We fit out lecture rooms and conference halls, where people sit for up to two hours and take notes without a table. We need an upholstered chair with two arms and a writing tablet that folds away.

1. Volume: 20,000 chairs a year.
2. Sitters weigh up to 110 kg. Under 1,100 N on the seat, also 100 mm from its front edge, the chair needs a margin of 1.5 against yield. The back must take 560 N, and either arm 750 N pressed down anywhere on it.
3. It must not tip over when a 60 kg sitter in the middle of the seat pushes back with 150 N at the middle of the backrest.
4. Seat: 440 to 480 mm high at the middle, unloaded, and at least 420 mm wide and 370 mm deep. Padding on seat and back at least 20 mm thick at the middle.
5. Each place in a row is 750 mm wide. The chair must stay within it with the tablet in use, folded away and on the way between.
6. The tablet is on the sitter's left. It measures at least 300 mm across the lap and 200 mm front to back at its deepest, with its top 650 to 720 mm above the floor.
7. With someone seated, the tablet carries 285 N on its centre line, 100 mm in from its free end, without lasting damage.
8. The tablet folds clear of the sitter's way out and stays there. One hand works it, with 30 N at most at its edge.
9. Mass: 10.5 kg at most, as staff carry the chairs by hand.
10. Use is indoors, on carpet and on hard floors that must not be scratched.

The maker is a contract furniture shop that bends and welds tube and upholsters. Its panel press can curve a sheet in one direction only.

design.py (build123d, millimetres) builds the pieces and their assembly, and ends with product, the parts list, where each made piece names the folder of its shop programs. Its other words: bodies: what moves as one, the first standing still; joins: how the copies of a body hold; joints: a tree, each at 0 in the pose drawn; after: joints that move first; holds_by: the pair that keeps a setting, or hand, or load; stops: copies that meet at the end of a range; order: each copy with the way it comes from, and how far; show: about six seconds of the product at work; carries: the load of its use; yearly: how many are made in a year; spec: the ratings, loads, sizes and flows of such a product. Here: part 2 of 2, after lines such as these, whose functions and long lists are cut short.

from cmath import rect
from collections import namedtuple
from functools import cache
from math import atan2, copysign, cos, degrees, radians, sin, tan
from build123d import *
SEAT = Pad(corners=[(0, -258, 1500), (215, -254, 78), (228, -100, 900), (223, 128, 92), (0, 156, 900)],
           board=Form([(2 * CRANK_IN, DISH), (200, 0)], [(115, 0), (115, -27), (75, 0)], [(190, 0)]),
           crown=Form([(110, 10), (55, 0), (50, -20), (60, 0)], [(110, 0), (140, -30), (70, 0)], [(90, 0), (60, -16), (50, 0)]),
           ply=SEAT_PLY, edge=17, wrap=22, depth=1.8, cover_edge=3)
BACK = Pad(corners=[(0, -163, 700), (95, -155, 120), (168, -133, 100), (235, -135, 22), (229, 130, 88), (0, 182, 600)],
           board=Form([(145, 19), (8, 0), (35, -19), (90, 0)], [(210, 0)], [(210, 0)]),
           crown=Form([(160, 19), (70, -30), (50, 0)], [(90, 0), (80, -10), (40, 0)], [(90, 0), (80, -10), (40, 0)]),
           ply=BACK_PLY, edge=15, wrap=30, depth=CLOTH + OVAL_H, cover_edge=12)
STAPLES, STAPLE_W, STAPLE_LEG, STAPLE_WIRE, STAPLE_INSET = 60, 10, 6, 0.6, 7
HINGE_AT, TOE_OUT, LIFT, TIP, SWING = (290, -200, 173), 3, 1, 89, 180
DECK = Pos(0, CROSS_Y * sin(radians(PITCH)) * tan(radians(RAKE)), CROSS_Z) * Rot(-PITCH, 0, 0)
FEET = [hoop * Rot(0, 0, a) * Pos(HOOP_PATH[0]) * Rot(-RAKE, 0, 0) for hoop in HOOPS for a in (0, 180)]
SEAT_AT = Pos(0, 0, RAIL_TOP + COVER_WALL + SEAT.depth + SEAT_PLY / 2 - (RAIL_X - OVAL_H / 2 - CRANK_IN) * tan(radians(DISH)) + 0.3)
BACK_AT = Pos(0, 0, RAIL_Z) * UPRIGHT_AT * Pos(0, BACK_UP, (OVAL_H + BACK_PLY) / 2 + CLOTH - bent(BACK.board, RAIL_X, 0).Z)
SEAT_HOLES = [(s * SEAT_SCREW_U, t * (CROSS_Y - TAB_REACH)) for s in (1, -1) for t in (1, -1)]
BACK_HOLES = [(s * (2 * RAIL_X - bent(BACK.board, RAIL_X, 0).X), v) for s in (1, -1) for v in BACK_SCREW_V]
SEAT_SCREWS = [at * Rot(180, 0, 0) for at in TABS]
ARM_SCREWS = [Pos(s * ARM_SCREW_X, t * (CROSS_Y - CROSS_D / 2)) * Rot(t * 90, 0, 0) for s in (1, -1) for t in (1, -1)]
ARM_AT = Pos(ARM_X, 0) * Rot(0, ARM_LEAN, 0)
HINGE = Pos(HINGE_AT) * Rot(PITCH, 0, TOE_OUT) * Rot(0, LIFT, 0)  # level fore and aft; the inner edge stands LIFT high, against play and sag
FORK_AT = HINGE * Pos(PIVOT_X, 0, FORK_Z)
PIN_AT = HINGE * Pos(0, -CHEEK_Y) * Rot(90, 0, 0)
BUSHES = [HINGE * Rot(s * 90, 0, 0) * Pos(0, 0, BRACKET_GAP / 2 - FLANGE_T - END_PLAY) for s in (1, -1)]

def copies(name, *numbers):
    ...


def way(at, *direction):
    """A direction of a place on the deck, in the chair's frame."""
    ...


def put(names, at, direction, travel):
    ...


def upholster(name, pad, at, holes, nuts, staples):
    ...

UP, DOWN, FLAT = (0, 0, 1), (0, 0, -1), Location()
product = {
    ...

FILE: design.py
    "order": [
        {"put": copies("Crossmember", 1, 2)},
        put(copies("Seat tab", 1, 2, 3, 4), FLAT, UP, 30), put(copies("Back support", 1, 2), FLAT, UP, 60),
        put(["Leg hoop-1"], FLAT, (1, 0, 0), 60), put(["Leg hoop-2"], FLAT, (-1, 0, 0), 60),
        *[put([f"Glide-{k + 1}"], DECK.inverse() * at, DOWN, 30) for k, at in enumerate(FEET)],
        put(copies("Tube plug", 1, 2), FLAT, (0, -1, 0), 30),
        {"group": "seat", "steps": [*upholster("Seat", SEAT, SEAT_AT, SEAT_HOLES, copies("T-nut", 1, 2, 3, 4), copies("Staple", *range(1, STAPLES + 1))),
                                    put(["Undercover-1"], SEAT_AT, DOWN, 100)]},
        put(["@seat"], SEAT_AT, UP, 320),
        *[put([f"Seat screw-{k + 1}"], at, UP, 50) for k, at in enumerate(SEAT_SCREWS)],
        {"group": "back", "steps": upholster("Back", BACK, BACK_AT, BACK_HOLES, copies("T-nut", 5, 6, 7, 8), copies("Staple", *range(STAPLES + 1, 2 * STAPLES + 1)))},
        put(["@back"], BACK_AT, UP, 100), *[put(copies(name, 1, 2, 3, 4), BACK_AT, DOWN, 40) for name in ("Back washer", "Back screw")],
        put(["Shroud-1"], BACK_AT, DOWN, 80),
        # The arms are not slid on but moulded round their cores
        {"group": "bracket", "steps": [{"put": ["Hinge bracket-1"]}, put(["Hinge tie-1"], HINGE, UP, 40)]},
        {"group": "left arm", "steps": [{"put": ["Arm core-1"]}, put(["Hinge stub-1"], FLAT, (0, -1, 0), 40), put(["@bracket"], HINGE, (0, -1, 0), 40),
                                        put(["Left arm-1"], ARM_AT, (1, 0, 0), 80)]},
        {"group": "right arm", "steps": [{"put": ["Arm core-2"]}, put(["Right arm-1"], FLAT, (-1, 0, 0), 80)]},
        put(["@left arm"], FLAT, (1, 0, 0), 80), put(["@right arm"], FLAT, (-1, 0, 0), 80),
        *[put([f"Arm screw-{k + 1}"], at, UP, 25) for k, at in enumerate(ARM_SCREWS)],
        {"group": "tablet", "steps": [
            {"put": ["Swivel block-1"]}, *[put([f"Pin bush-{k + 1}"], at, UP, 15) for k, at in enumerate(BUSHES)],
            *[put([name], FORK_AT, UP, 40) for name in ("Swivel bush-1", "Stop ball-1", "Tablet support-1", "Friction washer-1", "Thrust washer-1",
                                                        "Disc spring-1", "Disc spring-2", "Cap washer-1", "Pivot screw-1", "Tablet-1")],
            put(copies("Tablet screw", 1, 2, 3, 4), FORK_AT, DOWN, 35)]},
        put(["@tablet"], HINGE, UP, 80), put(["Hinge pin-1"], PIN_AT, UP, 60), put(["Pin clip-1"], HINGE, (1, 0, 0), 20),
    ],
    "show": [{"move": {"tip": TIP}, "seconds": 1.3}, {"move": {"swing": SWING}, "seconds": 1.7},
             {"move": {"swing": 0}, "seconds": 1.7}, {"move": {"tip": 0}, "seconds": 1.3}],
    "carries": [{"on": ["Seat cloth-1"], "newtons": 1100}],
    # The tablet's load is its rating 100 mm from its edges and with a sitter, without whom the chair has little left against tipping; those on arm and back are brief proof loads
    "spec": {"size": [630, 690, 820], "grams": 10200,
             "loads": [{"on": "Tablet-1", "newtons": 285, "way": DOWN}, {"on": "Right arm-1", "newtons": 750, "way": DOWN},
                       {"on": "Back cloth-1", "newtons": 560, "way": way(BACK_AT, *DOWN)}]},
}
